# Low-profile lifting robot for warehouse racks

**Why**
- Integrators of goods-to-person systems need a mobile robot that drives under a rack, lifts it and carries it to a picker.
- They run it under their own fleet software and service it on site with hand tools.

**What it carries**
- 500 kg, with its centre within 100 mm of the rack's middle and 1 m above the floor.
- Rack underside 290 mm above the floor; free square of 1,150 mm between the legs.
- Lowered: at least 15 mm of air under the rack. Raised: rack feet at least 20 mm off the floor, within 6 s.

**How it moves**
- 1.5 m/s laden, starting at 0.5 m/s².
- Turns on the spot under the rack, at least 50 mm from the legs, while the rack keeps its heading: 40°/s and 100 N m at the rack.
- Stops within 1.2 m, laden, when a person steps in front.
- Crosses 3 mm floor joints, laden.

**Where it works**
- Indoors, 5 to 40 °C, on dry concrete with some dust.
- Reads code labels on the floor and at the middle of each rack's underside.
- Charges at 48 V docks: two upright sprung contacts, 54 mm apart, 55 mm above the floor, 30 A.
- 8 h of work per charge.

**Safety**
- ISO 3691-4.
- Stop buttons withstand a 250 N blow.

**Business**
- 250 a year.
- Build cost at most €8,500.
- At most 190 kg, for lifting gear already on site.

# The design

## What the rack and the floor ask for

The robot's pieces add up to about 190 kg, so 690 kg rolls on the floor: 6.8 kN. About 40 kg rises with the rack, so the lift works against 540 × 9.81 = 5.3 kN. Starting needs 690 × 0.5 = 345 N, plus about 130 N of rolling resistance.

The labels below and above the robot lie on one vertical line. I keep that line open through the whole machine.

## Decisions

**1. Two driven wheels at mid-length, four twin casters.** The robot then spins about the plate's axis. Its corners sweep a radius of 506 mm, leaving 69 mm to the sides of the legs' square. The body is 976 mm long and 691 mm wide.

**2. Wheels on rockers, not on springs.** A laden stop at 1.35 m/s² on a dusty floor (friction 0.4) needs 690 × 1.35 / 0.4 / 2 = 1,160 N on each drive wheel. Springs would press with that all the time: 2.3 kN in all, more than the empty robot's 1.9 kN, so it would rise off its casters. Instead, each side has a rocker with a drive wheel in front and a caster behind. The front casters share a pivoting beam. Three pivots carry the body, so both driven wheels and all four casters find the floor.

The rocker pivot is 150 mm behind the axle. With the casters trailing, the driven wheels carry 313/463 × 207/357 = 39% of the weight. With the load 100 mm ahead, braking at 1.0 m/s² leaves them (313 − 202 × 500/690)/463 × 207/357 = 21%, or 1.4 kN. On dust that holds 0.4 × 1.4 + 0.13 = 0.69 kN with rolling resistance, so about 1.0 m/s² is the limit. A swing of 3° moves each wheel by 150 × sin 3° = 7.9 mm. Rubber buffers cushion the end of the swing, and steel toes then land on the base.

**3. Wheel motors lying lengthwise.** A straight reducer and motor would reach about 265 mm inward from the wheel, into the lift. A right-angle 15:1 reducer puts the motor ahead of the axle.
- Needed: 475 N / 2 × 0.09 m = 21 N m a wheel. Available: 33 N m rated.
- Speed: 1.5 m/s is 159 rpm at the wheel and 2,390 rpm at the 3,000 rpm motor. The drives are set to 1.3 m/s at most, because braking from 1.5 m/s at 1.0 m/s² takes 1.13 m and leaves only 0.07 m of the 1.2 m for the response. The limit also holds empty, so it needs no signal that a rack is aboard.
- A stop at 1.35 m/s² needs 42 N m; the peak is 95 N m.

**4. Four screws, not a scissor.** A scissor with 300 mm arms folded to 40 mm needs 5.3 kN / tan 7.7° = 39 kN at its foot, and it fills the middle. Four Tr24×5 screws on a 340 mm circle leave the middle free. A hollow 120-tooth gear keeps them in step.
- At a friction of 0.12, 5.3 kN needs 11 N m at the screws. The 1.27 N m motor gives 1.27 × 7 × 50/18 = 25 N m before losses.
- The thread climbs at 4.2°, below its friction angle of about 7°, so the load stays up without power.
- The screws stand in an 18 mm S355 bed, whose seats are all machined in one clamping. Two guide posts take side loads.

**5. A hollow turntable with nothing electric on it.** A four-point slewing ring carries the plate. Its 4 kN m rating covers the 1.1 kN m from an off-centre load in a hard stop. The second small motor drives it through 20:1 and 144/18, giving 203 N m before losses. Both code cameras stand back to back on the chassis, on the axis, so no slip ring is needed.

**6. Height set by the battery.** The 86 mm pack lies over the rear casters and ends 222 mm above the floor. The cover ends at 230 mm and the plate at 256 mm; its rubber pads add 0.5 mm. Only the 190 mm boss passes through the cover.

**7. An aluminium load plate.** At 15 mm thick it weighs about 18 kg. Steel of equal stiffness weighs about 36 kg and would put the robot over its mass limit.

**8. A welded chassis.** An 8 mm S355 base carries two upright 4 mm rails and two bulkheads. The rails do the work beside the wheels, where the base is cut away.

**9. One scanner, at the front.** A rear scanner would cost as much again. In reverse and when driving in under a rack, the drives instead hold a safe speed of 0.15 m/s. Braking takes 8 mm and a 0.1 s response 15 mm of the bumper's 32 mm nose; the foam's travel after switching is still to be checked. A carried rack's legs lead that nose by at least 575 − 488 = 87 mm, so laden reverse must stay barred until a rear scanner is fitted. Buttons, bumpers and scanner act through a safety relay; spring brakes close at standstill.

**10. Formed covers.** At 250 robots a year, large injection moulds don't pay. The shells, skirts and side covers are vacuum-formed ABS, and both skirts share a tool. Only the small button panels and lenses are moulded.

## How the pieces are made

- **Base, arms and plates:** laser-cut. Reducer seats, caster threads, hub bores and base dowel holes are finished after welding, which would pull them out of place.
- **Trays, shelves, guards and brackets:** laser-cut sheet, bent where needed.
- **Screws, nuts, hubs and posts:** turned. The guide posts are hardened and ground.
- **Gears:** turned and hobbed. Both small gearboxes carry an 18-tooth pinion of the same design.
- **Load plate:** routed aluminium.
- **Bought:** motors, reducers, wheels, casters, bearings, slewing ring, battery, two dual-axis drives, sensors and safety parts.

## Cables that move

- Wheel-motor cables are tied to the motor and under the shelf, with a free loop between.
- The turntable motor and home sensor leave the carrier through ties on one bracket, then span to a fixed bar.
- The shelf flanges and two cross bars carry many of the fixed cables.

## Assembly and service

1. Weld and coat the chassis, rockers and beam.
2. Build the lift on its bed at the bench, then lower it onto its dowels.
3. Run the four nuts down their screws, then lay the carrier on three level rests. Turn each nut up until it touches, and screw it fast through arc slots.
4. Add the slewing ring, disc and boss, then the rockers and beam.
5. Fit shelves, bumpers, skirts, trays and electronics.
6. Fit the shells, battery, side covers, upper cover and plate.

A worn caster comes out downward through its well with no cover off. The battery lifts out through the hatch once the plate and upper cover are off.

## Check against the brief

| Target | Verdict |
|---|---|
| 500 kg, centre 100 mm off | Balance met at rest and at 0.5 m/s²: the nearest tipping line is 313 × 239/521 = 144 mm from the axis, which allows 144 × 690/500 = 199 mm; needed 100 + 51 = 151 mm. Strength of chassis and guides to be tested |
| 15 mm of air under the rack | Met: 33 mm |
| Feet 20 mm up, within 6 s | Met: 26 mm, 60 mm stroke in 5 s |
| 50 mm to the legs | Met: 69 mm |
| 1.5 m/s, 0.5 m/s² | 0.5 m/s² met by the motor figures. 1.5 m/s missed laden, because of the stop: will the buyer take 1.3 m/s, or pay for tyres with more grip? |
| 40°/s and 100 N m | Met: 45°/s, 100 N m rated |
| Stop in 1.2 m | To be tested: from 1.3 m/s, 0.63 m of braking plus response, if the tyres grip. On dust with the load 100 mm ahead, 1.3² / 2 / 1.0 = 0.85 m, which leaves 0.35 m, or 0.27 s, for the response |
| 3 mm joints | To be tested, and doubtful: from standstill with the load 100 mm ahead, the front casters need 3.25 × 0.43 = 1.4 kN to climb 3 mm, and on dust the tyres hold 0.4 × 2.0 = 0.8 kN. Casters large enough, about 200 mm, don't fit, so a run-up must close the gap and be proven |
| Labels | Cameras on the axis; reading to be tested |
| 48 V docks | Spacing and height met: contacts 54 mm apart, 55 mm up. They lie 488 − 466.5 = 21.5 mm behind the bumper's nose: do the buyer's docks reach that far over it? |
| 8 h | To be tested: 48 V × 30 Ah allows 180 W on average. Laden travel at 1.3 m/s alone takes 130 × 1.3 = 169 W at the wheels, so the duty cycle must be worked out first |
| 5 to 40 °C, dust | To be tested |
| ISO 3691-4 | To be assessed. Person detection needs PL d, which the lidar doesn't state, and its window at 190 to 218 mm may miss the 200 mm test body lying down: a safety scanner must be fitted, set lower |
| 250 N on a stop button | To be tested: about 100 MPa in the steel pillar behind; the ABS panel is not worked out |
| 190 kg | At the limit: the pieces add up to about 190 kg; to be weighed with cables, safety scanners and thicker guide posts, and the lift bed pocketed if it is over |
| €8,500 | Not costed, and the safety scanners needed at front and rear will add to it. Served by two dual drives, formed covers and shared motors |

**Weak spots still open**
- A hard stop in reverse with the load 100 mm behind centre shifts it by an effective 238 mm. Beyond about 200 mm the body starts to rock toward its toes, which land at 3° (0.052 rad). Getting there takes 500 × 9.81 × (0.1 × 0.052 − 0.052² / 2) = 19 J. At 0.15 m/s the laden robot holds only 690 × 0.15² / 2 = 7.8 J, so it drops back onto its front casters. This is to be tested, also with the spring brakes alone, after a power cut.
- Reverse travel is slow.
- Raised and fully loaded, the guide posts lean by an estimated 0.08 to 0.15 mm, against 0.07 mm of play. The posts must be thickened until the lean stays within the play. Wear needs an endurance test.
- The corners of the chassis ribs see an estimated 125 to 145 MPa. Strain gauges must confirm it, and the fatigue life there is yet to be calculated.

I won't release the robot until the laden stop from 1.3 m/s is tested, also on dust with the load 100 mm ahead.

design.py (build123d, millimetres) builds the pieces and their assembly, and ends with product, the parts list, where each made piece names the folder of its shop programs. Part 1 of 4:

FILE: design.py
"""Low-profile warehouse lifting AMR for 500 kg: two driven wheels on rockers, a four-screw lift and a turntable."""
import functools
import math

from build123d import *


UP = (Align.CENTER, Align.CENTER, Align.MIN)
DOWN = (Align.CENTER, Align.CENTER, Align.MAX)
SIDES = (-1, 1)
PITCH = {3: 0.5, 4: 0.7, 5: 0.8, 6: 1.0, 8: 1.25}  # ISO metric coarse
CLEAR = {3: 3.4, 4: 4.5, 5: 5.5, 6: 6.6, 8: 9.0}  # ISO 273 medium
SINK = {m: 2.24 * m for m in PITCH}  # countersinks for ISO 10642
DOWEL, DOWEL_TIGHT, DOWEL_FREE = (6, 16), 5.98, 6.02  # ISO 2338, and the reamed holes that it is pressed and slid into
DOWEL_SLOT = (8, 6.05)  # of two dowels the second stands in a slot that points at the first, so that their pitch may stray
DOWEL_ROOM = DOWEL[1] / 2 + 1  # depth of a blind hole or slot
EDGE_BREAK = 0.5  # on cut edges that a hand meets under the robot

# ---- Outside
FLOOR_GAP = 25
LEAN = 2.5  # of the shell's walls and the side covers
SLOPE = math.tan(math.radians(LEAN))
SHELL_WALL, TRIM_WALL, SEAM = 3, 2, 0.3
SHELL_PLAN = (333.5, 458, 600, 105)  # at its rim: half width, half length, bow of the ends, corner
SHELL_Z, LEDGE_Z, COVER_Z = 75, 189, 230
LEDGE_EDGE, LEDGE_EDGE_SIDE = 11, 5  # the rounded edge narrows from the ends to the sides
SHELL_LEG = 110  # the end shells stop behind the side covers
HATCH = [(283, 280), (262, 339)]  # stepped opening under the upper cover
COVER_PLAN, COVER_EDGE, COVER_HOLE = (327.5, 368, 1400, 43), 11, 194
COVER_NOTCH = (112, 202)  # length and top of the gap for each wheel guard, behind the side cover
SKIRT_PLAN, SKIRT_Z, SKIRT_LEAN, SKIRT_EDGE, SKIRT_FLANGE = (337, 462, 604, 108.5), 40.5, 1.5, 3.5, 18
SKIRT_END = 282
FENDER_LENGTH, FENDER_TOP, FENDER_ARCH, FENDER_DEPTH, FENDER_EDGE = 560, 207, 160, 10, 5
FENDER_SCREW_Y, FENDER_SCREW_Z = 192, (92, 152)
BUMPER_PLAN, BUMPER_DEPTH, BUMPER_HEIGHT = (339, 470, 612, 110.5), 14, 15
BUMPER_NOSE = 18  # the bumper grows deeper toward the ends: at creeping speed the robot stops within it
PLATE_PLAN, PLATE_Z, PLATE_T, PLATE_HOLE = (315.5, 415, 580, 105), 241, 15, 110
BOSS_D, BOSS_TOP = 190, 235  # eight spacer sleeves carry the plate across the air above the boss
PANEL_HALF, PANEL_TOP, PANEL_CORNER, PANEL_SLANT = 71, 126.5, 20, 4
PANEL_FLOOR, PANEL_WALL = -434, 3.2  # the stop button's head stands out of the recess, to be gripped and twisted
PANEL_ROUND, PANEL_HEEL = PANEL_WALL / 2, 2.5  # round the recess's floor, with one wall more behind it, and along its two lower corners
BUTTON_X, BUTTON_Z, BUTTON_HOLE = 43.5, 101, 22.3
PORT_X, PORT_Z, PORT_SIZE, PORT_SCREWS = (-18, 6), 99.5, (13, 15), 27
SONAR_X, SONAR_Z, SONAR_D, SONAR_THREAD, SONAR_HOLE = 154, 146, 18, 14, 14.3
LENS_TURN = 52  # the corner lights look this far from straight ahead
LENS_SPAN, LENS_Z, LENS_TOPS, LENS_CORNER = (-72.5, 58), 123.5, (145.5, 172), 7
LIDAR_Y, LIDAR_D, LIDAR_TOP = -415, 41, 224
POST_XY = [(298, FENDER_SCREW_Y), (290, 300)]  # posts of the upper cover, in each quarter
LEDGE_SCREW = (60, 351)
SKIRT_POSTS = [(84, 435), (302, 331)]
DIMPLE = 3  # the cover's screws lie below its top
PAD_SIZE, PAD_CORNER, PAD_AT, PAD_T, PAD_SUNK = (150, 230), 30, (185, 205), 3, 2.5
PLATE_CIRCLE, BOSS_BORE, BOSS_PILOT = 160, 130, 140
SPACER_D, SPACER_SEAT, SPACER_SUNK = 16, 16.1, (4, 2)  # the sleeves stand in the boss and are the plate's pilots
WINDOW_D, WINDOW_T, WINDOW_GAP = 122, 5, 0.5  # over the upper camera: it keeps hands and dirt out of the lift

# ---- Running gear
WHEEL_X = 311
WHEEL_D, WHEEL_W, WHEEL_CORE = 180, 45, 150
AXLE_Z = WHEEL_D / 2
WHEEL_FACE, WHEEL_WEB, WHEEL_CIRCLE, WHEEL_PILOT = 295, 10, 64, 40
CASTER_X, CASTER_Y, CASTER_TRAIL, CASTER_TOP = 145.5, 335, 22, 100
CASTER_D, CASTER_W, CASTER_GAP, CASTER_CROWN = 75, 38.5, 4, 2.5
CASTER_FLANGE, CASTER_BOLTS, CASTER_WELL = (132, 76, 14), (114, 50), 150  # screwed from below, beside the fork: a worn caster comes out through its well
ROCKER_X, PIVOT_Y, PIVOT_Z, SWING = 239, 150, 70, 3  # nearer the wheel than the caster: the driven wheels carry two fifths of the laden weight
ARM_T, ARM_BELLY, ARM_THROAT, DECK_T = 20, 28, 88, 12
HUB_D, HUB_HALF, HUB_COLLAR = 40, 21, (48, 4)
PIN_D, PIN_HALF, PIN_BODY, PIN_COLLAR, PIN_SHOULDER, PIN_GRIP = 20, 40, 24, 27, 24, 0.03
BALL_BEARING = (20, 42, 12)  # 6004
CLIP_GROOVE, CLIP_SLOT, CLIP_T = 19, 1.3, 1.2  # DIN 471 for a shaft of 20
SEAT_T, SEAT_R, SEAT_FOOT, SEAT_BOLT, SEAT_DOWEL, SEAT_RELIEF, SEAT_PLAY = 20, 28, (94, 12), 37, 22, 34, 0.15
BUFFER_D, BUFFER_H, BUFFER_STUD = 30, 15, (8, 7)
ROCKER_SOLES, BEAM_SOLE = [(42, 1, 64, 82), (85, 3, 112, 128)], (40, 1, 60, 68)  # front and rear: a buffer's place and gap, and where the steel toe begins and ends
REDUCER, REDUCER_RISE, REDUCER_NECK, REDUCER_BOLTS = (88, 104, 100), 10, 100, (60, 68)
MOUNT_T, MOUNT_STEP, MOUNT_BORE, MOUNT_GRIP = 18, 2, 15, 10  # the reducer's plate over its milled seat, that seat's depth, the counterbores and what stays under them
MOUNT_SPAN, MOUNT_SEAT, MOUNT_TAIL = (-48, 150), 54, (108, 42)  # the plate's ends, its seat's end, and the start and width of the tail that is welded onto the arm
WHEEL_RATIO = 15
BIG_MOTOR = (80, 165, 70, 90, 6, 19, 35)  # 80 frame: flange, length, pilot, bolt circle, screw, shaft, its length
SMALL_MOTOR = (60, 135, 50, 70, 5, 14, 30)  # 60 frame
MOTOR_FLANGE = 8

# ---- Chassis
BASE_T, BUMPER_RAIL_T = 8, 3
BASE_TOP = FLOOR_GAP + BASE_T
RAIL_X, RAIL_T, RAIL_HALF, RAIL_SPAN, RAIL_TOP, RAIL_DIP = 185, 4, 256, (-110, 160), 198, 110
RAIL_TOE = 36  # the rear bulkhead runs out past the rails by this, toward the rockers' seats
SHEET_T, SHEET_R = 3, 3
PILLAR, LEDGE_POST, COVER_POST, SKIRT_POST, BOARD_POST = 100, 50, 35, 40, 10  # standoffs
TRAY_Z = BASE_TOP + PILLAR
TRAY_TOP = TRAY_Z + SHEET_T
NOSE_PILLAR = (64, -PANEL_FLOOR - PANEL_WALL - 4)  # the button panels are set back against these, which take a blow on the stop button
CLINCH_HOLE = {4: 5.4, 5: 6.4}  # for self-clinching nuts
SHELF_Z, SHELF_T, SHELF_OUT, SHELF_SPAN = 177, 4, 283, (-268, RAIL_SPAN[1])
SHELF_SCREW_Y, SHELF_SCREW_Z = (-50, 66, 152), 191  # one beside the resistor, the others in the gaps next to the larger units
SHELF_TOP, FLANGE_Z, FLANGE_IN = SHELF_Z + SHELF_T, RAIL_TOP + SHELF_T, 155  # each shelf's upper flange carries the harness past the turntable
FLANGE_TOP = FLANGE_Z + SHELF_T
BAR_Y, BAR_W, BAR_T, BAR_SCREW = (-262, 150), 24, 2, (163, -2)  # two bars carry the harness across
TIE_W, TIE_T, TIE_HOLE = 3.6, 1.2, 5
TIE_SET = math.sqrt(TIE_HOLE ** 2 - TIE_W ** 2) / 2  # from a hole's middle to the strap that is drawn tight against its wall
FLANGE_TIE, FLANGE_TIE_Y, RAIL_TIE, RAIL_TIE_Y, RAIL_TIE_Z = (25, 11), (80, -95, -195), (8, 9), (-80, -200), 77  # a tie's loop, inside, and its places
FRONT_TIE, REAR_TIE, BAR_TIE_X, POST_TIE = (BAR_W, 15), (BAR_W, 7), (-132, 70), (12, 10)
MOTOR_TIE_Y, LOOP_TIE, LOOP_TIE_Y = -182, (FLANGE_TIE[0], 12), -236  # a wheel motor's cables are tied to its case, and under the shelf's flange at the other end of their loop
CARRIER_TIE, CARRIER_TIE_Y, CARRIER_TIE_Z = (9, 13), 9, 23  # on the home bracket, for all three cables that leave the carrier
GUARD_X, GUARD_W, GUARD_T, GUARD_HALF, GUARD_TOP, GUARD_SCREW = 311.5, 47, 2, 98, 197, 113  # it also keeps the side cover off the tyre
BRACKET_W, BRACKET_T, BRACKET_SCREWS = 24, 5, (305, 21)

# ---- Lift and turntable
MODULE, BACKLASH = 2, 0.12
CENTRAL_TEETH, SCREW_TEETH, PINION_TEETH, RING_TEETH = 120, 50, 18, 144
LIFT_RATIO, TURN_RATIO = 7, 20
STROKE, OVERRUN = 60, 2
SCREW_R, SCREW_ANGLES = MODULE * (CENTRAL_TEETH + SCREW_TEETH) / 2, (45, 135, 225, 315)
SCREW_D, LEAD, SCREW_CORE, NUT_BORE, NUT_MAJOR, FLANK_PLAY = 24, 5, 18.5, 19, 24.5, 0.2  # Tr24x5, ISO 2904
BED_T, BED_HALF, BED_NOTCH, BED_RIM, BED_GAP = 18, (181, 162), (78, 110), 8, 1  # the lift's machined bed is let into the base and lies on its rim
BED_TOP, BED_BOLT, BED_DOWEL, BED_GROOVE = FLOOR_GAP + BED_T, (170, 62), (170, 38), (12, 2)
SCREW_BEARING, BEARING_Z, BEARING_GRIP, BEARING_RELIEF = (20, 47, 20.6), 33.4, 0.02, 40  # 3204 in an N7 seat: it holds the screw up, down and upright
BEARING_TOP = BEARING_Z + SCREW_BEARING[2]
SCREW_END, COLLAR_D, COLLAR_Z, THREAD_Z = BEARING_Z + 0.5, 30, (75, 80), (88, 196)
HOUSING_D, HOUSING_FLANGE, HOUSING_Z, HOUSING_CIRCLE = 52, 74, (BED_TOP, 49, 56), 63
GEAR_Z, GEAR_W, GEAR_HUB, GEAR_RECESS, GEAR_SPACER, PINION_W, PINION_BORE = 47, 16, 36, 80, (28, 3), 26, 16
SCREW_KEY, PINION_KEY = (6, 14, 3.5, 2.8), (5, 22, 3, 2.3)  # DIN 6885: width, length, depth in shaft and hub
SCREW_KEY_Z = 66
THIN_BEARING, HUB_PILOT, HUB_BORE, HUB_CIRCLE, KEEPER_CIRCLE, KEEPER_T = (150, 176, 13), 120, 112, 134, 192, 2
HUB_TOP = GEAR_Z + THIN_BEARING[2]
NUT_D, NUT_FLANGE, NUT_FLANGE_T, NUT_RISE, NUT_CIRCLE = 36, 62, 10, 30, 50
NUT_CUP, NUT_SLOT = (30, 6), (5.5, 45)  # a cup of grease round the screw; width and arc of the slots in which a nut is turned to its height
NUT_MOUTH = NUT_MAJOR + 0.5  # both ends are countersunk past the thread's root, so that it runs out blunt
CARRIER_Z, CARRIER_T, CARRIER_EDGE = 102, 12, 33
CARRIER_TOP = CARRIER_Z + CARRIER_T
GUIDE_X, GUIDE_D, GUIDE_PLAY, GUIDE_FOOT, STOP_T = 165, 20, 0.1, 30, 8
GUIDE_SEAT = 11  # each post's spigot is pressed into the bed, and a screw draws its shoulder down
REST_AT, REST_D, REST_Z = (45, -134), 20, CARRIER_Z - OVERRUN  # with the guide posts' shoulders, three level rests round the carrier's centre of mass
BUSH_D, BUSH_L = 23, 10  # ISO 3547
GUIDE_TOP = CARRIER_TOP + STROKE + OVERRUN
RING_BORE, RING_PILOT, RING_RACE, RING_H, RING_STEP, RING_CIRCLES = 196, 206, 243, 24, 4, (224, 264)
RING_BALL, RING_BALL_Z = 8, 11
SKIM, DISC_PILOT = 0.5, (RING_RACE + 0.12, 2)  # the seats of ring and boss are milled flat
RING_Z = CARRIER_TOP - SKIM
DISC_Z, DISC_D, DISC_T, HOME_ANGLE, HOME_LUG = RING_Z + RING_STEP + RING_H, 284, 10, -78, 146.5
GEARBOX, GEARBOX_H, GEARBOX_NECK, GEARBOX_OFFSET, GEARBOX_BOLTS, GEARBOX_EAR, GEARBOX_PILOT = 64, 62, 54, 8, 52, 10, 50
STOOL, STOOL_TOP, STOOL_SPAN, STOOL_ROOF, STOOL_BOLTS = (116, 64), 70, 84, 6, (100, 40)
LIFT_STUB, TURN_STUB = 4, 11  # from a gearbox's face to its pinion
TURN_ANGLE, TURN_HEADING = 257, -16
SENSOR, SENSOR_BOLTS, SENSOR_GAP, LIMIT_Y = (30, 12, 8), 20, 2, 48
CAMERA, CAMERA_EARS, CAMERA_T, EAR_T = (44, 34), 58, 4, 3

# ---- Electrics: case (x, y, height), place, and the spacing of the screws in its feet
BATTERY = ((490, 160, 86), (0, 256), (504, 120))  # it lifts out through the hatch
COMPUTER = ((130, 84, 42), (-165, -326), (144, 64))
SAFETY_RELAY = ((96, 94, 23), (0, -316), (110, 44))
SERVO_DRIVE = ((80, 160, 38), (240, -166), (56, 174))
CONTACTOR = ((46, 56, 28), (240, 20), (26, 70))
RESISTOR = ((50, 26, 14), (240, -50), (64, 14))  # precharge on the left, brake resistor on the right
CONVERTER = ((74, 60, 30), (240, 112), (50, 74))
FUSE_HOLDER = ((74, 60, 26), (-240, 112), (50, 74))
CONTROL_BOARD, CONTROL_AT, CONTROL_HOLES, BOARD_T = (150, 84), (160, -326), (142, 76), 1.6
LIGHT_BOARD = (66, 24)
PLUG_ROWS = {34: {0: "host", 1: "relay", 2: "drives", 3: "home", 4: "light 2", 7: "charge coil"},  # of the control board, by y and place
             20: {0: "light 1", 1: "light 4", 2: "sonar 4", 3: "speaker", 5: "sonar 3", 6: "light 3", 7: "supply"}, -34: {0: "sonar 1", 2: "sonar 2"}}
PLUG_PITCH, PLUG_H = 16, 8
PLUGS = {name: ((k - 3.5) * PLUG_PITCH, y) for y, row in PLUG_ROWS.items() for k, name in row.items()}
GROMMET_AT, GROMMET_HOLE = (68, 378), 25
SPEAKER_AT, SPEAKER, SPEAKER_HOLES, SPEAKER_CUT = (0, 292), 52, 42, 42
CONTACT_W, CONTACT_Y, CONTACT_Z = 104, (402, 436, 446, 466), (41, 69)  # the block looks out through the rear skirt: the robot backs up to its dock, whose shoes reach over the bumper
CONTACT_CORNER, CONTACT_FOOT_T, CONTACT_SCREWS = 7, 5, ((88, 18), 418)
CONTACT, CONTACT_X, CONTACT_PROUD, STUD_D, STUD_H = (40, 20, 4), 27, 0.5, 6, 10
LIDAR_BODY, LIDAR_SCREWS, LIDAR_FEET, LIDAR_LIFT = 50, 30, [(-34, -10), (34, -10), (0, 33)], 8
LIDAR_Z = TRAY_TOP + LIDAR_LIFT + SHEET_T


# ======== Helpers

def polar(radius, angle):
    return radius * math.cos(math.radians(angle)), radius * math.sin(math.radians(angle))


def circle_of(diameter, count, start=0.0):
    return [polar(diameter / 2, start + k * 360 / count) for k in range(count)]


def both_sides(points):
    return [(s * x, y) for x, y in points for s in SIDES]


def quarters(points):
    return [(s * x, e * y) for x, y in points for e in SIDES for s in SIDES]


def grid(across, along, at=(0, 0)):
    return [(at[0] + x, at[1] + y) for x, y in quarters([(across / 2, along / 2)])]


def xy(place):
    return place.position.X, place.position.Y


def inset(plan, by):
    return tuple(size - by for size in plan)


def corner_of(plan):
    """Centre of a plan's corner arc, and the angle at which the bowed end runs into it."""
    half_w, half_l, bow, corner = plan
    turn = math.asin((half_w - corner) / (bow - corner))
    return half_w - corner, half_l - bow + (bow - corner) * math.cos(turn), math.degrees(turn)


def plan_face(plan, z=0.0):
    """Straight sides, bowed ends and round corners, at height z."""
    half_w, half_l, bow, corner = plan
    cx, cy, turn = corner_of(plan)
    edges = []
    for s in SIDES:
        side, mid, joint = (Vector(cx, cy) + Vector(polar(corner, a)) for a in (0, 45 - turn / 2, 90 - turn))
        right, left = (lambda p: (s * p.X, s * p.Y, z)), (lambda p: (-s * p.X, s * p.Y, z))
        edges += [Edge.make_three_point_arc(right(side), right(mid), right(joint)),
                  Edge.make_three_point_arc(right(joint), (0, s * half_l, z), left(joint)),
                  Edge.make_three_point_arc(left(joint), left(mid), left(side)),
                  Edge.make_line(left(side), (-s * half_w, -s * cy, z))]
    return Face(Wire(edges))


def rounded_polygon(points):
    """A face through corners (x, y) or (x, y, radius)."""
    edges, ends = [], []
    for before, here, after in zip(points[-1:] + points[:-1], points, points[1:] + points[:1]):
        p = Vector(here[:2])
        if len(here) < 3 or not here[2]:
            ends.append((p, p))
            continue
        a, b = (Vector(before[:2]) - p).normalized(), (Vector(after[:2]) - p).normalized()
        half = math.radians(a.get_angle(b)) / 2
        reach = here[2] / math.tan(half)
        ends.append((p + a * reach, p + b * reach))
        edges.append(Edge.make_three_point_arc(ends[-1][0], p + (a + b).normalized() * here[2] * (1 / math.sin(half) - 1), ends[-1][1]))
    edges += [Edge.make_line(a[1], b[0]) for a, b in zip(ends, ends[1:] + ends[:1]) if (a[1] - b[0]).length > 1e-6]
    face = Face(Wire(edges))
    return face if face.normal_at().Z > 0 else -face


def mirrored(half):
    """A whole outline from its half on +x."""
    return half + [(-p[0], *p[1:]) for p in reversed(half) if p[0]]


def turned(profile):
    """A round solid about z from its half section, as (diameter, z)."""
    with BuildPart() as part:
        with BuildSketch(Plane.XZ):
            Polygon(*[(d / 2, z) for d, z in profile], align=None)
        revolve(axis=Axis.Z)
    return part.part


def tub(plan, z0, z1, lean, edge):
    """A solid that leans in from its plan at z0, with a round top edge."""
    with BuildPart() as body:
        extrude(plan_face(plan, z0), amount=z1 - z0, dir=(0, 0, 1), taper=lean)
        fillet(body.edges().group_by(Axis.Z)[-1], edge)
    return body.part


def rod(d, z0, z1, edge=0.5):
    """Half section of a solid round with broken edges."""
    return [(0, z0), (d - 2 * edge, z0), (d, z0 + edge), (d, z1 - edge), (d - 2 * edge, z1), (0, z1)]


def ring(bore, d, z0, z1):
    return turned([(bore, z0), (d, z0), (d, z1), (bore, z1)])


def tapped(m, depth):
    """A blind thread with its core hole, down from z = 0."""
    return turned([(0, 0), (m, 0), (m, -depth), (m - PITCH[m], -depth), (m - PITCH[m], -depth - 2.5 * PITCH[m]), (0, -depth - 2.5 * PITCH[m])])


def reamed(d, depth):
    """A blind reamed hole with the drilled end under it, down from z = 0."""
    return turned([(0, 0), (d, 0), (d, -depth), (d - 0.2, -depth), (d - 0.2, -depth - 1.5), (0, -depth - 1.5)])


def dowel_slot(depth):
    """Along x, down from z = 0."""
    with BuildPart() as slot:
        with BuildSketch():
            SlotOverall(*DOWEL_SLOT)
        extrude(amount=-depth)
    return slot.part


def flat(outline, thickness, holes=(), windows=()):
    """A plate on z = 0; holes as (diameter, places)."""
    with BuildPart() as plate:
        with BuildSketch():
            add(outline)
            for d, places in holes:
                with Locations(list(places)):
                    Circle(d / 2, mode=Mode.SUBTRACT)
            for window in windows:
                add(window, mode=Mode.SUBTRACT)
        extrude(amount=thickness, dir=(0, 0, 1))
    return plate.part


def deburred(plate):
    """A plate with the edges of both its faces broken."""
    with BuildPart() as part:
        add(plate)
        levels = part.edges().group_by(Axis.Z)
        chamfer(levels[0] + levels[-1], EDGE_BREAK)
    return part.part


def mouth_of(d):
    """The countersink that breaks a hole's edge."""
    return round(d + 2 * EDGE_BREAK, 1)


def oblong(x0, y0, x1, y1, r):
    return rounded_polygon([(x0, y0, r), (x1, y0, r), (x1, y1, r), (x0, y1, r)])


def disc(d):
    return Face(Wire.make_circle(d / 2))


def turns_of(line):
    """Degrees by which a line of points turns left at each inner point."""
    ways = [math.degrees(math.atan2(b[1] - a[1], b[0] - a[0])) for a, b in zip(line, line[1:])]
    return ways, [(b - a + 180) % 360 - 180 for a, b in zip(ways, ways[1:])]


def folded(line, t, r, y0, y1):
    """Sheet bent along a line of (x, z), with its thickness to the left of that line."""
    ways, turns = turns_of(line)
    near, far = [], []
    for point, way, turn in zip(line, [ways[0], *ways], [0, *turns, 0]):
        dx, dz = polar(t / math.cos(math.radians(turn / 2)), way + turn / 2 + 90)
        near.append((*point, turn and (r + t if turn > 0 else r)))
        far.append((point[0] + dx, point[1] + dz, turn and (r if turn > 0 else r + t)))
    with BuildPart() as sheet:
        extrude(Plane.XZ.offset(-y0) * rounded_polygon(near + far[::-1]), amount=y1 - y0, dir=(0, 1, 0))
    return sheet.part


def gear_face(teeth):
    """Involute teeth of 20 degrees, one of them on +x, with the hob's fillet at the root."""
    pitch, pressure = MODULE * teeth / 2, math.radians(20)
    base, root, tip = pitch * math.cos(pressure), pitch - 1.25 * MODULE, pitch + MODULE
    involute = lambda r: math.tan(a := math.acos(min(base / r, 1))) - a
    half = lambda r: math.degrees((math.pi * MODULE / 2 - BACKLASH) / (2 * pitch) + involute(pitch) - involute(r))
    low, floor = max(base, root + 0.4 * MODULE), 180 / teeth - math.degrees(0.15 * MODULE / pitch)
    edges = []
    for k in range(teeth):
        at = lambda r, a: polar(r, 360 * k / teeth + a)
        for s in SIDES:
            middle = (low + tip) / 2
            edges += [Edge.make_three_point_arc(*(at(r, s * half(r)) for r in (low, middle, tip))),
                      Edge.make_three_point_arc(at(low, s * half(low)), at(root + 0.3 * (low - root), s * (0.7 * half(low) + 0.3 * floor)), at(root, s * floor))]
        edges += [Edge.make_line(at(tip, -half(tip)), at(tip, half(tip))), Edge.make_line(at(root, floor), at(root, 360 / teeth - floor))]
    return Face(Wire(edges))


def meshing(way, phase, teeth, mate):
    """The turn at which a mate meshes, when it lies in direction way from a gear turned by phase."""
    return way + 180 + ((way - phase) * teeth / 360 + 0.5) % 1 * 360 / mate


# ======== Covers: vacuum-formed ABS, routed after forming

@functools.cache
def shell_body(wall=0.0, below=0.0):
    """The lower tier as a solid; with a wall, the room inside it."""
    spring = LEDGE_Z - LEDGE_EDGE
    upright = lambda z: inset(SHELL_PLAN, wall + (z - SHELL_Z) * SLOPE)
    sections = []
    for angle in range(0, 91, 15):
        z, fall = spring + (LEDGE_EDGE - wall) * math.sin(math.radians(angle)), 1 - math.cos(math.radians(angle))
        half_w, half_l, bow, corner = upright(z)
        side, end = (LEDGE_EDGE_SIDE - 0.65 * wall) * fall, (LEDGE_EDGE - wall) * fall
        sections.append(plan_face((half_w - side, half_l - end, bow - end, corner - side), z))
    with BuildPart() as body:
        extrude(plan_face(upright(SHELL_Z - below), SHELL_Z - below), amount=spring - SHELL_Z + below, dir=(0, 0, 1), taper=LEAN)
        loft(sections)
    return body.part


def shell_wall(depth):
    """The lower tier's leaning wall alone, at a depth under its skin."""
    with BuildPart() as body:
        extrude(plan_face(inset(SHELL_PLAN, depth - SHELL_Z * SLOPE)), amount=COVER_Z, dir=(0, 0, 1), taper=LEAN)
    return body.part


def side_x(z):
    return SHELL_PLAN[0] - (z - SHELL_Z) * SLOPE


def side_plane(side, y, z):
    """On the shell's side wall, looking out."""
    return Plane((side * side_x(z), y, z), x_dir=(0, side, 0), z_dir=(side, 0, SLOPE))


def sonar_plane(side):
    _, half_l, bow, _ = inset(SHELL_PLAN, (SONAR_Z - SHELL_Z) * SLOPE)
    s, c = side * SONAR_X / bow, math.sqrt(1 - (SONAR_X / bow) ** 2)
    return Plane((side * SONAR_X, bow - half_l - bow * c, SONAR_Z), x_dir=(c, s, 0), z_dir=(s, -c, SLOPE))


def lens_plane(side=1):
    """Upright through the centre of a front corner, looking out through the lens."""
    cx, cy, _ = corner_of(SHELL_PLAN)
    c, s = polar(1, LENS_TURN)
    return Plane((side * cx, -cy, 0), x_dir=(c, side * s, 0), z_dir=(side * s, -c, 0))


def lens_outline(grow=0.0, side=1):
    (tip, tail), (low, high), r = LENS_SPAN, LENS_TOPS, LENS_CORNER + grow
    rise = (high - low) / (tail - tip)
    lift = grow * math.hypot(1, rise)
    corners = [(tip - grow, LENS_Z - grow), (tail + grow, LENS_Z - grow), (tail + grow, high + lift + rise * grow), (tip - grow, low + lift - rise * grow)]
    return rounded_polygon([(side * u, z, r) for u, z in corners])


def panel_outline(grow=0.0, foot=SHELL_Z, heel=0):
    slant = math.tan(math.radians(PANEL_SLANT))
    half = lambda z: PANEL_HALF + grow - (z - SHELL_Z) * slant
    return rounded_polygon(mirrored([(half(foot), foot, heel), (half(PANEL_TOP + grow), PANEL_TOP + grow, PANEL_CORNER + grow)]))


def hatch_outline():
    (wide, near), (narrow, far) = HATCH
    return rounded_polygon(mirrored([(wide, 20 - SHELL_LEG), (wide, -near, 8), (narrow, -near, 8), (narrow, -far, 10)]))


LIDAR_HOLE = LIDAR_D + 2
LEDGE_HOLES = both_sides([(x, -y) for x, y in [*POST_XY, LEDGE_SCREW]])
SHELL_HOLE = 6.5  # M5 with room for the plastic to grow


def make_end_shell():
    with BuildPart() as shell:
        add(shell_body())
        add(shell_body(SHELL_WALL, 5), mode=Mode.SUBTRACT)
        split(bisect_by=Plane.XZ.offset(SHELL_LEG))
        split(bisect_by=Plane.XY.offset(SHELL_Z + SEAM))
        with BuildSketch(Plane.XY.offset(LEDGE_Z + 1)):
            add(hatch_outline())
            with Locations((0, LIDAR_Y)):
                Circle(LIDAR_HOLE / 2)
            with Locations(LEDGE_HOLES):
                Circle(SHELL_HOLE / 2)
        extrude(amount=-SHELL_WALL - 3, mode=Mode.SUBTRACT)
        extrude(Plane.XZ.offset(-PANEL_FLOOR) * panel_outline(0.5, SHELL_Z - 5), amount=50, mode=Mode.SUBTRACT)
        for side in SIDES:
            extrude(lens_plane(side).offset(50) * lens_outline(0.4, side), amount=70, mode=Mode.SUBTRACT)
            with Locations(sonar_plane(side)):
                Cylinder(SONAR_HOLE / 2, 12, mode=Mode.SUBTRACT)
            with Locations([side_plane(side, -FENDER_SCREW_Y, z) for z in FENDER_SCREW_Z]):
                Cylinder(SHELL_HOLE / 2, 12, mode=Mode.SUBTRACT)
    return shell.part


def dimple(top, depth, floor, slope, wall=0.0):
    """A cone pressed into a cover for a screw's head; with a wall, its underside."""
    d, flare = floor + 2 * wall * math.tan(math.radians(slope / 2)), 2 / math.tan(math.radians(slope))
    return turned([(0, top - depth - wall), (d, top - depth - wall), (d + flare * (depth + wall + 1), top + 1), (0, top + 1)])


def cover_body(wall=0.0, below=0.0):
    with BuildPart() as body:
        add(tub(inset(COVER_PLAN, wall - below * SLOPE), LEDGE_Z - below, COVER_Z - wall, LEAN, COVER_EDGE - wall))
        with Locations(quarters(POST_XY)):
            add(dimple(COVER_Z, DIMPLE, 13, 30, wall), mode=Mode.SUBTRACT)
    return body.part


COVER_NOTCHES = both_sides([(COVER_PLAN[0] - SHELL_WALL / 2, 0)])


def notch_outline():
    return oblong(-10, -COVER_NOTCH[0] / 2, 10, COVER_NOTCH[0] / 2, 5)


def make_upper_cover():
    with BuildPart() as cover:
        add(cover_body())
        add(cover_body(SHELL_WALL, 5), mode=Mode.SUBTRACT)
        split(bisect_by=Plane.XY.offset(LEDGE_Z + SEAM))
        with Locations((0, 0, COVER_Z)):
            Hole(COVER_HOLE / 2)
            with Locations(quarters(POST_XY)):
                Hole(SHELL_HOLE / 2)
        with BuildSketch():
            with Locations(COVER_NOTCHES):
                add(notch_outline())
        extrude(amount=COVER_NOTCH[1], dir=(0, 0, 1), mode=Mode.SUBTRACT)
    return cover.part


def skirt_body(wall=0.0, below=0.0):
    z0 = SKIRT_Z - below
    return tub(inset(SKIRT_PLAN, wall - (SHELL_Z - z0) * math.tan(math.radians(SKIRT_LEAN))), z0, SHELL_Z - wall, SKIRT_LEAN, SKIRT_EDGE - wall)


SKIRT_HOLES = both_sides([(x, -y) for x, y in SKIRT_POSTS])


def skirt_opening():
    """What is routed out of the skirt's top: a flange stays, with a lug at each post."""
    with BuildSketch() as opening:
        add(plan_face(inset(SKIRT_PLAN, SKIRT_FLANGE)))
        before = set(opening.vertices())
        with Locations(SKIRT_HOLES):
            Circle(12, mode=Mode.SUBTRACT)
        fillet([v for v in opening.vertices() if min((Vector(v) - Vector(p)).length for p in SKIRT_HOLES) < 12.1 and min((Vector(v) - Vector(w)).length for w in before) > 0.1], 6)
    return opening.sketch


def make_skirt():
    with BuildPart() as skirt:
        add(skirt_body())
        add(skirt_body(TRIM_WALL, 5), mode=Mode.SUBTRACT)
        split(bisect_by=Plane.XZ.offset(SKIRT_END))
        extrude(skirt_opening(), amount=SHELL_Z + 1, dir=(0, 0, 1), mode=Mode.SUBTRACT)
        with Locations([(x, y, SHELL_Z) for x, y in SKIRT_HOLES]):
            Hole(SHELL_HOLE / 2)
    return skirt.part


def dock_notch(gap):
    """Round the contact block, seen from the end and open downward."""
    half = CONTACT_W / 2 + gap
    return oblong(-half, SKIRT_Z - 12, half, CONTACT_Z[1] + gap, CONTACT_CORNER + gap)


def make_rear_skirt():
    """Formed on the skirt's tool, and notched for the charging contacts."""
    with BuildPart() as skirt:
        add(make_skirt())
        extrude(Plane.XZ.offset(SKIRT_PLAN[1] - 10) * dock_notch(0.5), amount=20, dir=(0, -1, 0), mode=Mode.SUBTRACT)
    return skirt.part


FENDER_HOLES = both_sides([(FENDER_SCREW_Y, round((z - FLOOR_GAP) * math.hypot(1, SLOPE), 1)) for z in FENDER_SCREW_Z])


def fender_outline(grow):
    half = FENDER_LENGTH / 2 + grow
    return rounded_polygon(mirrored([(half, -20 - grow, 12), (half, FENDER_TOP - FLOOR_GAP + grow, FENDER_ARCH + grow)]))


def fender_body(wall=0.0, below=0.0):
    """Lying on its rim, with its open lower edge along x."""
    with BuildPart() as body:
        with BuildSketch(Plane.XY.offset(-below)):
            add(fender_outline(below * math.tan(math.radians(5)) - wall))
        extrude(amount=FENDER_DEPTH - wall + below, taper=5)
        fillet(body.edges().group_by(Axis.Z)[-1], FENDER_EDGE - wall)
        with Locations(FENDER_HOLES):
            add(dimple(FENDER_DEPTH, FENDER_DEPTH - TRIM_WALL, 14, 45, wall), mode=Mode.SUBTRACT)
    return body.part


def make_side_cover():
    with BuildPart() as cover:
        add(fender_body())
        add(fender_body(TRIM_WALL, 5), mode=Mode.SUBTRACT)
        split(bisect_by=Plane.XZ, keep=Keep.BOTTOM)
        with BuildSketch():  # only the dimples bear on the shell
            add(fender_outline(1))
            add(fender_outline(-2 * TRIM_WALL), mode=Mode.SUBTRACT)
        extrude(amount=SEAM, dir=(0, 0, 1), mode=Mode.SUBTRACT)
        with Locations([(x, y, FENDER_DEPTH) for x, y in FENDER_HOLES]):
            Hole(SHELL_HOLE / 2)
    return cover.part


# ======== Moulded lenses and button panel

LENS_WALL, LENS_RIM = 2, 4
LIGHT_DEPTH, LIGHT_BOSSES = 80, [(-28, 140), (22, 140)]  # seat of the light board in the lens's plane


def lens_prism(grow, draft):
    """The lens's outline drawn along its pull: true to size near the skin, drafted either way from there."""
    return loft([lens_plane().offset(w) * lens_outline(grow - (w - 90) * math.tan(math.radians(draft))) for w in (55, 115)], mode=Mode.PRIVATE)


@functools.cache
def make_right_lens():
    with BuildPart() as lens:
        add(lens_prism(0, 1) & shell_wall(0))
        add(lens_prism(LENS_RIM, 0) & shell_wall(SHELL_WALL + 0.1))  # rim, bonded behind the shell
        add(shell_wall(SHELL_WALL + 0.1 + LENS_WALL), mode=Mode.SUBTRACT)
        add(lens_prism(-LENS_WALL, 1) & shell_wall(LENS_WALL + 0.3), mode=Mode.SUBTRACT)
        for u, z in LIGHT_BOSSES:
            seat = lens_plane().offset(LIGHT_DEPTH) * Pos(u, z)
            add((seat * Cone(2.8, 3.3, 28, align=UP, mode=Mode.PRIVATE)) & shell_wall(1))
            add((seat * Cone(1.25, 1, 28, align=UP, mode=Mode.PRIVATE)) & shell_wall(LENS_WALL + 0.6), mode=Mode.SUBTRACT)
    return lens.part


def make_left_lens():
    with BuildPart() as lens:
        add(mirror(make_right_lens(), Plane.YZ, mode=Mode.PRIVATE))
    return lens.part


PORT_HOLES = [(x, PORT_Z + e * PORT_SCREWS / 2) for x in PORT_X for e in SIDES]
PANEL_FOOT_T, PANEL_FOOT_OUT, PANEL_FOOT_SPAN = 2.8, 94, (-441, -427)


def panel_cup(wall=0.0):
    """The panel as a solid, drafted by one degree toward its rounded back; with a wall, the recess in it."""
    front, back = -SHELL_PLAN[1] - 2, PANEL_FLOOR + PANEL_WALL - wall
    shrink = wall + (front + SHELL_PLAN[1]) * math.tan(math.radians(1))
    mouth = panel_outline(-shrink, SHELL_Z + shrink, PANEL_HEEL if wall else 0)
    with BuildPart() as cup:
        extrude(Plane.XZ.offset(-front) * mouth, amount=back - front, dir=(0, 1, 0), taper=1)
        fillet(cup.faces().sort_by(Axis.Y)[-1].edges(), PANEL_ROUND + PANEL_WALL - wall)
    return cup.part


def panel_foot(side):
    """A foot that lies on the skirt, under the screw of its post; drafted toward the back."""
    sections = []
    for y in PANEL_FOOT_SPAN:
        draft = 0.01 * (y - PANEL_FOOT_SPAN[0])
        xs = sorted((side * (PANEL_HALF - 2), side * (PANEL_FOOT_OUT - draft)))
        sections.append(Plane.XZ.offset(-y) * oblong(xs[0], SHELL_Z + draft, xs[1], SHELL_Z + PANEL_FOOT_T - draft, 0))
    return loft(sections, mode=Mode.PRIVATE)


def panel_moulding():
    with BuildPart() as panel:
        add(panel_cup() & shell_wall(0))
        for side in SIDES:
            add(panel_foot(side))
        add(panel_cup(PANEL_WALL), mode=Mode.SUBTRACT)
        with BuildSketch(Plane.XZ.offset(-PANEL_FLOOR)):
            with Locations([(s * BUTTON_X, BUTTON_Z) for s in SIDES]):
                Circle(BUTTON_HOLE / 2)
            with Locations([(x, PORT_Z) for x in PORT_X]):
                RectangleRounded(PORT_SIZE[0] + 0.5, PORT_SIZE[1] + 0.5, 0.5)
            with Locations(PORT_HOLES):
                Circle(CLEAR[3] / 2)
        extrude(amount=-PANEL_WALL - 1, mode=Mode.SUBTRACT)
    return panel.part


def make_button_panel():
    with BuildPart() as panel:
        add(panel_moulding())
        with Locations([(x, y, SHELL_Z) for x, y in SKIRT_HOLES[:2]]):
            Hole(SHELL_HOLE / 2)
    return panel.part


def rim_band(plan, section):
    """A section, as (depth under the plan, z, radius), run round one end of the body."""
    cx, cy, turn = corner_of(plan)
    face = Plane.XZ.offset(SKIRT_END) * rounded_polygon([(plan[0] - d, z, r) for d, z, r in section])
    way = Wire([e for e in plan_face(plan).edges() if e.center().Y < -cy] + [Edge.make_line((s * plan[0], -cy), (s * plan[0], -SKIRT_END)) for s in SIDES])
    with BuildPart() as band:
        sweep(face, way)
    return band.part


def make_bumper():
    half_w, half_l, bow, corner = BUMPER_PLAN
    with BuildPart() as bumper:
        extrude(plan_face((half_w, half_l + BUMPER_NOSE, bow, corner), FLOOR_GAP), amount=BUMPER_HEIGHT, dir=(0, 0, 1))
        levels = bumper.edges().group_by(Axis.Z)
        fillet(levels[0] + levels[-1], 6)
        extrude(plan_face(inset(BUMPER_PLAN, BUMPER_DEPTH)), amount=SHELL_Z, dir=(0, 0, 1), mode=Mode.SUBTRACT)
        split(bisect_by=Plane.XZ.offset(SKIRT_END))
    return bumper.part


# ======== Chassis: a weldment on the base plate

BASE_PLAN = inset(BUMPER_PLAN, BUMPER_DEPTH + BUMPER_RAIL_T)
SCREWS_AT = [polar(SCREW_R, a) for a in SCREW_ANGLES]
CASTERS_AT = quarters([(CASTER_X, CASTER_Y)])
GUIDES_AT = both_sides([(GUIDE_X, 0)])
STOOL_AT = (SCREWS_AT[1][0], SCREWS_AT[1][1] + MODULE * (SCREW_TEETH + PINION_TEETH) / 2)
TURN_AT = polar(MODULE * (RING_TEETH + PINION_TEETH) / 2, TURN_ANGLE)
# Pivots of the left rocker, the right rocker and the beam: z along the pin, y up
PIVOTS = [*(Plane((s * ROCKER_X, PIVOT_Y, PIVOT_Z), x_dir=(0, 1, 0), z_dir=(1, 0, 0)).location for s in SIDES), Plane.XZ.offset(CASTER_Y).location * Pos(0, PIVOT_Z)]
SEATS = [p * Rot(0, turn, 0) * Pos(0, 0, PIN_SHOULDER) for p in PIVOTS for turn in (0, 180)]
SEAT_SCREWS, SEAT_DOWELS = ([xy(p * Pos(s * at, 0, SEAT_T / 2)) for p in SEATS for s in SIDES] for at in (SEAT_BOLT, SEAT_DOWEL))
BUFFERS_AT = [xy(p * Pos(s * sole[0], 0, 0)) for p, soles in zip(PIVOTS, (ROCKER_SOLES, ROCKER_SOLES, [BEAM_SOLE] * 2)) for s, sole in zip(SIDES, soles)]
BED_SCREWS, BED_DOWELS = quarters([BED_BOLT]), [(s * BED_DOWEL[0], -s * BED_DOWEL[1]) for s in SIDES]
BASE_DOWELS = SEAT_DOWELS + BED_DOWELS
BED_SLOT = Location((*BED_DOWELS[1], BED_TOP), (0, 0, -math.degrees(math.atan2(*BED_DOWEL[::-1]))))
CONTACT_FEET = grid(*CONTACT_SCREWS[0], (0, CONTACT_SCREWS[1]))
GUARD_SCREWS = quarters([(GUARD_X, GUARD_SCREW)])
BRACKET_FEET = quarters([(BRACKET_SCREWS[0], FENDER_SCREW_Y + s * BRACKET_SCREWS[1]) for s in SIDES])
PILLARS_AT = quarters([POST_XY[1], NOSE_PILLAR])
BASE_TAPS = {8: SEAT_SCREWS + BUFFERS_AT + BED_SCREWS, 5: GUARD_SCREWS + BRACKET_FEET + PILLARS_AT + quarters(SKIRT_POSTS) + CONTACT_FEET,
             3: grid(SPEAKER_HOLES, SPEAKER_HOLES, SPEAKER_AT)}


def keel_outline(grow=0.0):
    """The part of the lift's bed that hangs in the base: under the screws, with a lobe under each guide post."""
    half, lobe = BED_HALF[1] - BED_RIM + grow, (BED_HALF[0] - 2 + grow, 18 + grow)
    notch, out, inner = (BED_NOTCH[0] + BED_RIM - grow, BED_NOTCH[1] - BED_RIM + grow), 26 + grow, 10 - grow
    return rounded_polygon(mirrored([(notch[0], -notch[1], 10 + BED_RIM - grow), (notch[0], -half, out), (half, -half, out), (half, -lobe[1], inner), (lobe[0], -lobe[1], 10 + grow),
                                     (*lobe, 10 + grow), (half, lobe[1], inner), (half, half, out)]))


def base_outline():
    with BuildSketch() as outline:
        add(plan_face(BASE_PLAN))
        inner, outer, edge = RAIL_X + RAIL_T + 4, WHEEL_X - WHEEL_W / 2 - 5, BASE_PLAN[0] + 10
        notch = [(edge, 84), (outer, 84, 6), (outer, 60, 6), (inner, 60, 10)]  # for the wheel and its reducer
        for s in SIDES:
            add(rounded_polygon([(s * x, e * y, *r) for e in SIDES for x, y, *r in notch[::e]]), mode=Mode.SUBTRACT)
        add(keel_outline(BED_GAP), mode=Mode.SUBTRACT)
    return outline.sketch


def base_blank():
    return flat(base_outline(), BASE_T, [(CASTER_WELL, CASTERS_AT), (SPEAKER_CUT, [SPEAKER_AT])])


def make_base_plate():
    with BuildPart() as plate:
        add(deburred(base_blank()))
        for d, places in [(DOWEL_TIGHT, BASE_DOWELS), *BASE_TAPS.items()]:
            with Locations([Location((x, y, 0), (180, 0, 0)) for x, y in places]):
                CounterSinkHole(d / 2, mouth_of(d) / 2, counter_sink_angle=90)
    return plate.part


# A limit sensor switches when the carrier's edge is 1 short of its axis: at each end of the stroke, 2 before the hard stop
LIMIT_Z = [CARRIER_Z - 1, CARRIER_TOP + STROKE + 1]
RAIL_TIE_HOLES = [(y, RAIL_TIE_Z + s * (RAIL_TIE[1] / 2 + TIE_SET)) for y in RAIL_TIE_Y for s in SIDES]
RAIL_TAPS = {4: [(y, SHELF_SCREW_Z) for y in SHELF_SCREW_Y], 3: [(LIMIT_Y + s * SENSOR_BOLTS / 2, z) for z in LIMIT_Z for s in SIDES]}


def make_frame_rail():
    """Drawn as seen from the right, with the robot's y and z. It dips where the wheel motor's cables swing."""
    front, back = RAIL_SPAN
    outline = rounded_polygon([(RAIL_HALF - RAIL_T, BASE_TOP), (RAIL_HALF - RAIL_T, TRAY_Z), (back, TRAY_Z, 2), (back, RAIL_TOP, 4), (front, RAIL_TOP, 4), (front, RAIL_DIP, 20),
                               (-RAIL_HALF, RAIL_DIP), (-RAIL_HALF, BASE_TOP)])
    windows = [oblong(y0, 110, y1, 165, 14) for y0, y1 in [(-60, 22), (76, 138)]]
    return flat(outline, RAIL_T, [(TIE_HOLE, RAIL_TIE_HOLES), *RAIL_TAPS.items()], windows)


def make_bulkhead():
    """It shuts the gears off from the casters' wells."""
    corner = [(RAIL_X, BASE_TOP), (RAIL_X, RAIL_DIP), (FLANGE_IN, RAIL_DIP, 10), (FLANGE_IN - 15, TRAY_Z, 6)]
    return flat(rounded_polygon(mirrored(corner)), RAIL_T)


def make_rear_bulkhead():
    """Across the rails' ends: it carries the rockers' moment from side to side, and its toes ease that into the base."""
    out = RAIL_X + RAIL_T
    corner = [(out + RAIL_TOE, BASE_TOP), (out + RAIL_TOE, BASE_TOP + 3), (out + 6, BASE_TOP + 20, 25), (out + 6, TRAY_Z, 4)]
    return flat(rounded_polygon(mirrored(corner)), RAIL_T)


def make_bumper_rail():
    near, far, top = BUMPER_DEPTH, BUMPER_DEPTH + BUMPER_RAIL_T, FLOOR_GAP + BUMPER_HEIGHT
    return rim_band(BUMPER_PLAN, [(far, FLOOR_GAP, 0), (near, FLOOR_GAP, 0), (near, top, 0), (far, top, 0)])


# ======== Rockers and caster beam

MOUNT_Z = AXLE_Z + REDUCER[2] / 2
HUB_SEAT = HUB_D + 0.3


REDUCER_DOWELS = both_sides([(REDUCER_BOLTS[0] / 2, 0)])


def sole_of(*soles):
    """A swinging plate's lower edge about its pivot: each way it presses a buffer first, and at the end of its swing a toe lands flat on the base."""
    floor, swing = BASE_TOP - PIVOT_Z, math.radians(SWING)
    landing = lambda u: (floor + u * math.sin(swing)) / math.cos(swing)
    edge = []
    for side, (_, gap, heel, toe) in zip(SIDES, soles):
        roof = floor + BUFFER_H + gap
        half = [(14, -ARM_BELLY, 10), (22, roof, 3), (heel, roof, 2), (heel, landing(heel)), (toe, landing(toe))]
        edge += [(side * u, *rest) for u, *rest in half[::side]]
    return edge


def make_rocker_arm():
    """Drawn as seen from the right, with the robot's y and z. Its front edge runs out in a curve under the reducer's plate, which eases the end of the weld."""
    nose, tail, top = MOUNT_SEAT + 12, CASTER_Y + 25, MOUNT_Z - MOUNT_STEP
    sole = [(PIVOT_Y + u, PIVOT_Z + v, *r) for u, v, *r in sole_of(*ROCKER_SOLES)]
    outline = rounded_polygon([(nose, top), (nose, top - 10), (ARM_THROAT, top - 18, 25), (ARM_THROAT, PIVOT_Z, 30), (sole[0][0], PIVOT_Z - 20, 10), *sole, (tail, 80, 8),
                               (tail, CASTER_TOP), (PIVOT_Y + 56, CASTER_TOP, 60), (MOUNT_SPAN[1] + 10, top, 4)])
    return flat(outline, ARM_T, [(HUB_SEAT, [(PIVOT_Y, PIVOT_Z)])])


def mount_outline():
    (front, back), (start, width), half = MOUNT_SPAN, MOUNT_TAIL, REDUCER[0] / 2
    return rounded_polygon(mirrored([(half, front, 8), (half, MOUNT_SEAT + 16, 20), (width / 2, start, 30), (width / 2, back, 8)]))

def make_reducer_plate():
    """Its seat is z = 0. It carries the drive at its full width, and hands the load to the arm by a fillet of 8 along both sides of its tail and round both ends."""
    with BuildPart() as plate:
        extrude(Pos(0, 0, -MOUNT_STEP) * mount_outline(), amount=MOUNT_T + MOUNT_STEP, dir=(0, 0, 1))
        with Locations((0, MOUNT_SEAT, 0)):
            Box(2 * REDUCER[0], 2 * REDUCER[1], MOUNT_STEP, align=(Align.CENTER, Align.MAX, Align.MAX), mode=Mode.SUBTRACT)
        with Locations([(x, y, MOUNT_T) for x, y in grid(*REDUCER_BOLTS)]):
            CounterBoreHole(CLEAR[8] / 2, MOUNT_BORE / 2, MOUNT_T - MOUNT_GRIP)
        with Locations(REDUCER_DOWELS):
            Hole(DOWEL_TIGHT / 2)
    return plate.part


CASTER_SCREWS = grid(*CASTER_BOLTS)
BEAM_SCREWS = [p for s in SIDES for p in grid(*CASTER_BOLTS, (s * CASTER_X, 0))]
DECK_HALF = (CASTER_BOLTS[0] / 2 + 12, 42)


def make_caster_plate():
    x, y = DECK_HALF
    return flat(oblong(-x, -y, ROCKER_X + ARM_T - CASTER_X, y, 14), DECK_T, [(8, CASTER_SCREWS)])


def make_beam_plate():
    x, y = DECK_HALF
    side = [(CASTER_X + x, y, 14), (CASTER_X - x + 4, y, 14), (62, 26, 14)]
    outline = rounded_polygon(mirrored([(x, -y, r) for x, y, r in side[::-1]] + side))
    return flat(outline, DECK_T, [(8, BEAM_SCREWS)])


def make_beam_web():
    half, top = BEAM_SOLE[3], CASTER_TOP - PIVOT_Z
    return flat(rounded_polygon([*sole_of(BEAM_SOLE, BEAM_SOLE), (half, top), (-half, top)]), ARM_T, [(HUB_SEAT, [(0, 0)])])


def hub_section(bore):
    """Its collar lies against the arm when it is welded."""
    collar, top = HUB_COLLAR[0], ARM_T / 2 + HUB_COLLAR[1]
    end = [(bore, HUB_HALF - 0.8), (bore + 1.6, HUB_HALF), (HUB_D - 2, HUB_HALF), (HUB_D, HUB_HALF - 1)]
    return end + [(HUB_D, top), (collar, top), (collar, ARM_T / 2), (HUB_D, ARM_T / 2)] + [(d, -z) for d, z in end[::-1]]


def make_pivot_hub():
    return turned(hub_section(PIN_BODY - PIN_GRIP))


PIN_CLIP = PIN_SHOULDER + BALL_BEARING[2]


def pin_section():
    """Pressed into the hub as far as its collar; the journals are smaller and pass free."""
    end = [(PIN_D, PIN_SHOULDER), (PIN_D, PIN_HALF - 0.8), (PIN_D - 1.6, PIN_HALF), (0, PIN_HALF)]
    body = [(PIN_BODY - 1, -PIN_SHOULDER), (PIN_BODY, 1 - PIN_SHOULDER), (PIN_BODY, HUB_HALF), (PIN_COLLAR, HUB_HALF), (PIN_COLLAR, PIN_SHOULDER)]
    return [(d, -z) for d, z in end[::-1]] + body + end


def make_pivot_pin():
    with BuildPart() as pin:
        add(turned(pin_section()))
        for s in SIDES:
            add(ring(CLIP_GROOVE, PIN_D + 2, s * PIN_CLIP, s * (PIN_CLIP + CLIP_SLOT)), mode=Mode.SUBTRACT)
    return pin.part


def seat_outline(stock=0.0):
    half, sole = SEAT_FOOT[0] / 2, BASE_TOP - PIVOT_Z
    return rounded_polygon(mirrored([(half, sole - stock), (half, sole + SEAT_FOOT[1], 2), (SEAT_R, sole + SEAT_FOOT[1], 2), (SEAT_R, SEAT_R, SEAT_R)]))


def make_bearing_seat():
    bore, depth = BALL_BEARING[1], BALL_BEARING[2] + SEAT_PLAY
    with BuildPart() as seat:
        add(flat(seat_outline(), SEAT_T, [(SEAT_RELIEF, [(0, 0)])]))
        add(turned([(0, 0), (bore + 1, 0), (bore, 0.5), (bore, depth), (0, depth)]), mode=Mode.SUBTRACT)
        with Locations([Location((s * SEAT_BOLT, 0, SEAT_T / 2), (-90, 0, 0)) for s in SIDES]):
            Hole(CLEAR[8] / 2)
        for side, room in zip(SIDES, (reamed(DOWEL_FREE, DOWEL_ROOM), dowel_slot(DOWEL_ROOM))):
            with Locations(Location((side * SEAT_DOWEL, BASE_TOP - PIVOT_Z, SEAT_T / 2), (90, 0, 0))):
                add(room, mode=Mode.SUBTRACT)
    return seat.part


# ======== Lift. Its bed and its round pieces are drawn at their heights above the floor

HOUSING_HOLES = circle_of(HOUSING_CIRCLE, 4, 45)
HOUSING_SCREWS = [(x + u, y + v) for x, y in SCREWS_AT for u, v in HOUSING_HOLES]
HUB_SCREWS, CAMERA_POSTS = circle_of(HUB_CIRCLE, 4), circle_of(HUB_CIRCLE, 4, 45)
STOOL_SCREWS = grid(*STOOL_BOLTS, STOOL_AT)
BED_TAPS = {5: HOUSING_SCREWS + HUB_SCREWS, 6: STOOL_SCREWS}
BEARING_SEAT, PINION_ROOM = SCREW_BEARING[1] - BEARING_GRIP, MODULE * (PINION_TEETH + 2) + 4


def bed_outline():
    """Cut back at the front for the turntable's gearmotor, but for a lug under the rest post; drawn out at the back under the lift's gearmotor."""
    (x, y), (notch_x, notch_y) = BED_HALF, BED_NOTCH
    front, tail = [(notch_x, -notch_y, 10), (notch_x, -y, 30), (y, -y, 34), (x, -90, 20)], STOOL_AT[1] + STOOL[1] / 2
    back = [(x, 90, 20), (y, y, 34), (STOOL_AT[0] + STOOL[0] / 2 + 2, y, 10), (STOOL_AT[0] + STOOL[0] / 2 + 2, tail, 6), (-x, tail, 6)]
    lug = [(REST_AT[0] - 17, -notch_y, 10), (REST_AT[0] - 17, REST_AT[1] - 14, 10), (notch_x + 6, -y, 30)]
    return rounded_polygon(lug + front[2:] + back + [(-u, v, r) for u, v, r in front[::-1]])


def seat_of(d, depth):
    """A bored seat with its lead-in, down from z = 0."""
    return turned([(0, 0), (d + 1, 0), (d, -0.5), (d, -depth), (0, -depth)])


def make_lift_bed():
    with BuildPart() as bed:
        add(Pos(0, 0, BASE_TOP) * deburred(flat(bed_outline(), BED_TOP - BASE_TOP, [(PINION_ROOM, [STOOL_AT])])))
        extrude(Pos(0, 0, FLOOR_GAP) * keel_outline(), amount=BASE_T, dir=(0, 0, 1))
        with Locations((0, 0, BED_TOP)):
            add(seat_of(HUB_PILOT, BED_T), mode=Mode.SUBTRACT)
            with Locations(SCREWS_AT):
                Hole(BEARING_RELIEF / 2)
        chamfer(bed.edges().group_by(Axis.Z)[0], EDGE_BREAK)
        with Locations((0, 0, BED_TOP)):
            add(ring(KEEPER_CIRCLE - BED_GROOVE[0], KEEPER_CIRCLE + BED_GROOVE[0], -BED_GROOVE[1], 0), mode=Mode.SUBTRACT)  # the keeper's screw heads run in it
            with Locations(SCREWS_AT):
                add(seat_of(BEARING_SEAT, BED_TOP - BEARING_Z), mode=Mode.SUBTRACT)
            with Locations(GUIDES_AT):
                add(seat_of(GUIDE_D, GUIDE_SEAT), mode=Mode.SUBTRACT)
            for d, places in [(CLEAR[8], BED_SCREWS), (DOWEL_FREE, BED_DOWELS[:1]), (6, BED_TAPS[6])]:
                with Locations(places):
                    Hole(d / 2)
        with Locations([Location((x, y, FLOOR_GAP), (180, 0, 0)) for x, y in BED_TAPS[5]]):
            CounterSinkHole(2.5, mouth_of(5) / 2, counter_sink_angle=90)
        with Locations(BED_SLOT):
            add(dowel_slot(BED_T), mode=Mode.SUBTRACT)
        with Locations([Location((x, y, FLOOR_GAP), (180, 0, 0)) for x, y in GUIDES_AT], Location((*REST_AT, BASE_TOP), (180, 0, 0))):
            CounterSinkHole(CLEAR[8] / 2, SINK[8] / 2, counter_sink_angle=90)
    return bed.part


def housing_section():
    """A cap over the bearing's outer ring."""
    (foot, flange, top), bore = HOUSING_Z, SCREW_BEARING[1] + 0.02
    return [(bore + 1, foot), (HOUSING_FLANGE, foot), (HOUSING_FLANGE, flange - 0.5), (HOUSING_FLANGE - 1, flange), (HOUSING_D, flange), (HOUSING_D, top - 0.5), (HOUSING_D - 1, top),
            (BEARING_RELIEF, top), (BEARING_RELIEF, BEARING_TOP), (bore, BEARING_TOP), (bore, foot + 0.5)]


def make_screw_housing():
    with BuildPart() as housing:
        add(turned(housing_section()))
        with Locations(HOUSING_HOLES):
            Hole(CLEAR[5] / 2, depth=100)
    return housing.part


def thread_groove(inner, outer, phase, wide_outside):
    """One turn of the groove of a trapezoidal thread between two diameters, its middle at height phase on +x."""
    mean, flank = SCREW_D - LEAD / 2, math.tan(math.radians(15)) * (1 if wide_outside else -1)
    half = lambda d: (LEAD + FLANK_PLAY) / 4 + (d - mean) / 2 * flank
    with BuildPart() as groove:
        with BuildSketch(Plane.XZ):
            Polygon(*[(d / 2, phase + s * half(d)) for d, s in ((inner, -1), (outer, -1), (outer, 1), (inner, 1))], align=None)
        sweep(path=Edge.make_helix(LEAD, LEAD, mean / 2, center=(0, 0, phase)), is_frenet=True)
    return groove.part


def screw_section():
    (seat, collar), (start, top), neck = COLLAR_Z, THREAD_Z, SCREW_CORE - 0.5
    return [(0, SCREW_END), (PIN_D - 1, SCREW_END), (PIN_D, SCREW_END + 0.5), (PIN_D, seat), (COLLAR_D - 1, seat), (COLLAR_D, seat + 0.5), (COLLAR_D, collar), (neck, collar), (neck, start),
            (SCREW_D, start), (SCREW_D, top - 3), (neck, top), (0, top)]


def keyway(key, shaft, z):
    """The closed slot in a shaft's +x side."""
    width, length, depth, _ = key
    with BuildPart() as slot:
        with BuildSketch(Plane.YZ.offset(shaft / 2 - depth)):
            with Locations((0, z)):
                SlotOverall(length, width, rotation=90)
        extrude(amount=width)
    return slot.part


def make_lift_screw():
    with BuildPart() as screw:
        add(turned(screw_section()))
        with Locations(Location((0, 0, SCREW_END), (180, 0, 0))):
            add(tapped(8, 16), mode=Mode.SUBTRACT)
        add(keyway(SCREW_KEY, PIN_D, SCREW_KEY_Z), mode=Mode.SUBTRACT)
        groove = thread_groove(SCREW_CORE, SCREW_D + 1, 0, True)
        for turn in range(THREAD_Z[0] // LEAD, THREAD_Z[1] // LEAD + 1):
            add(Pos(0, 0, turn * LEAD) * groove, mode=Mode.SUBTRACT, clean=False)
    return screw.part


def nut_section():
    foot, top, (cup, depth) = CARRIER_Z - NUT_FLANGE_T, CARRIER_Z + NUT_RISE, NUT_CUP
    mouth = (NUT_MOUTH - NUT_BORE) / 2
    return [(NUT_MOUTH, foot), (NUT_FLANGE - 1, foot), (NUT_FLANGE, foot + 0.5), (NUT_FLANGE, CARRIER_Z), (NUT_D, CARRIER_Z), (NUT_D, top - 1), (NUT_D - 2, top),
            (cup, top), (cup, top - depth), (NUT_MOUTH, top - depth), (NUT_BORE, top - depth - mouth), (NUT_BORE, foot + mouth)]
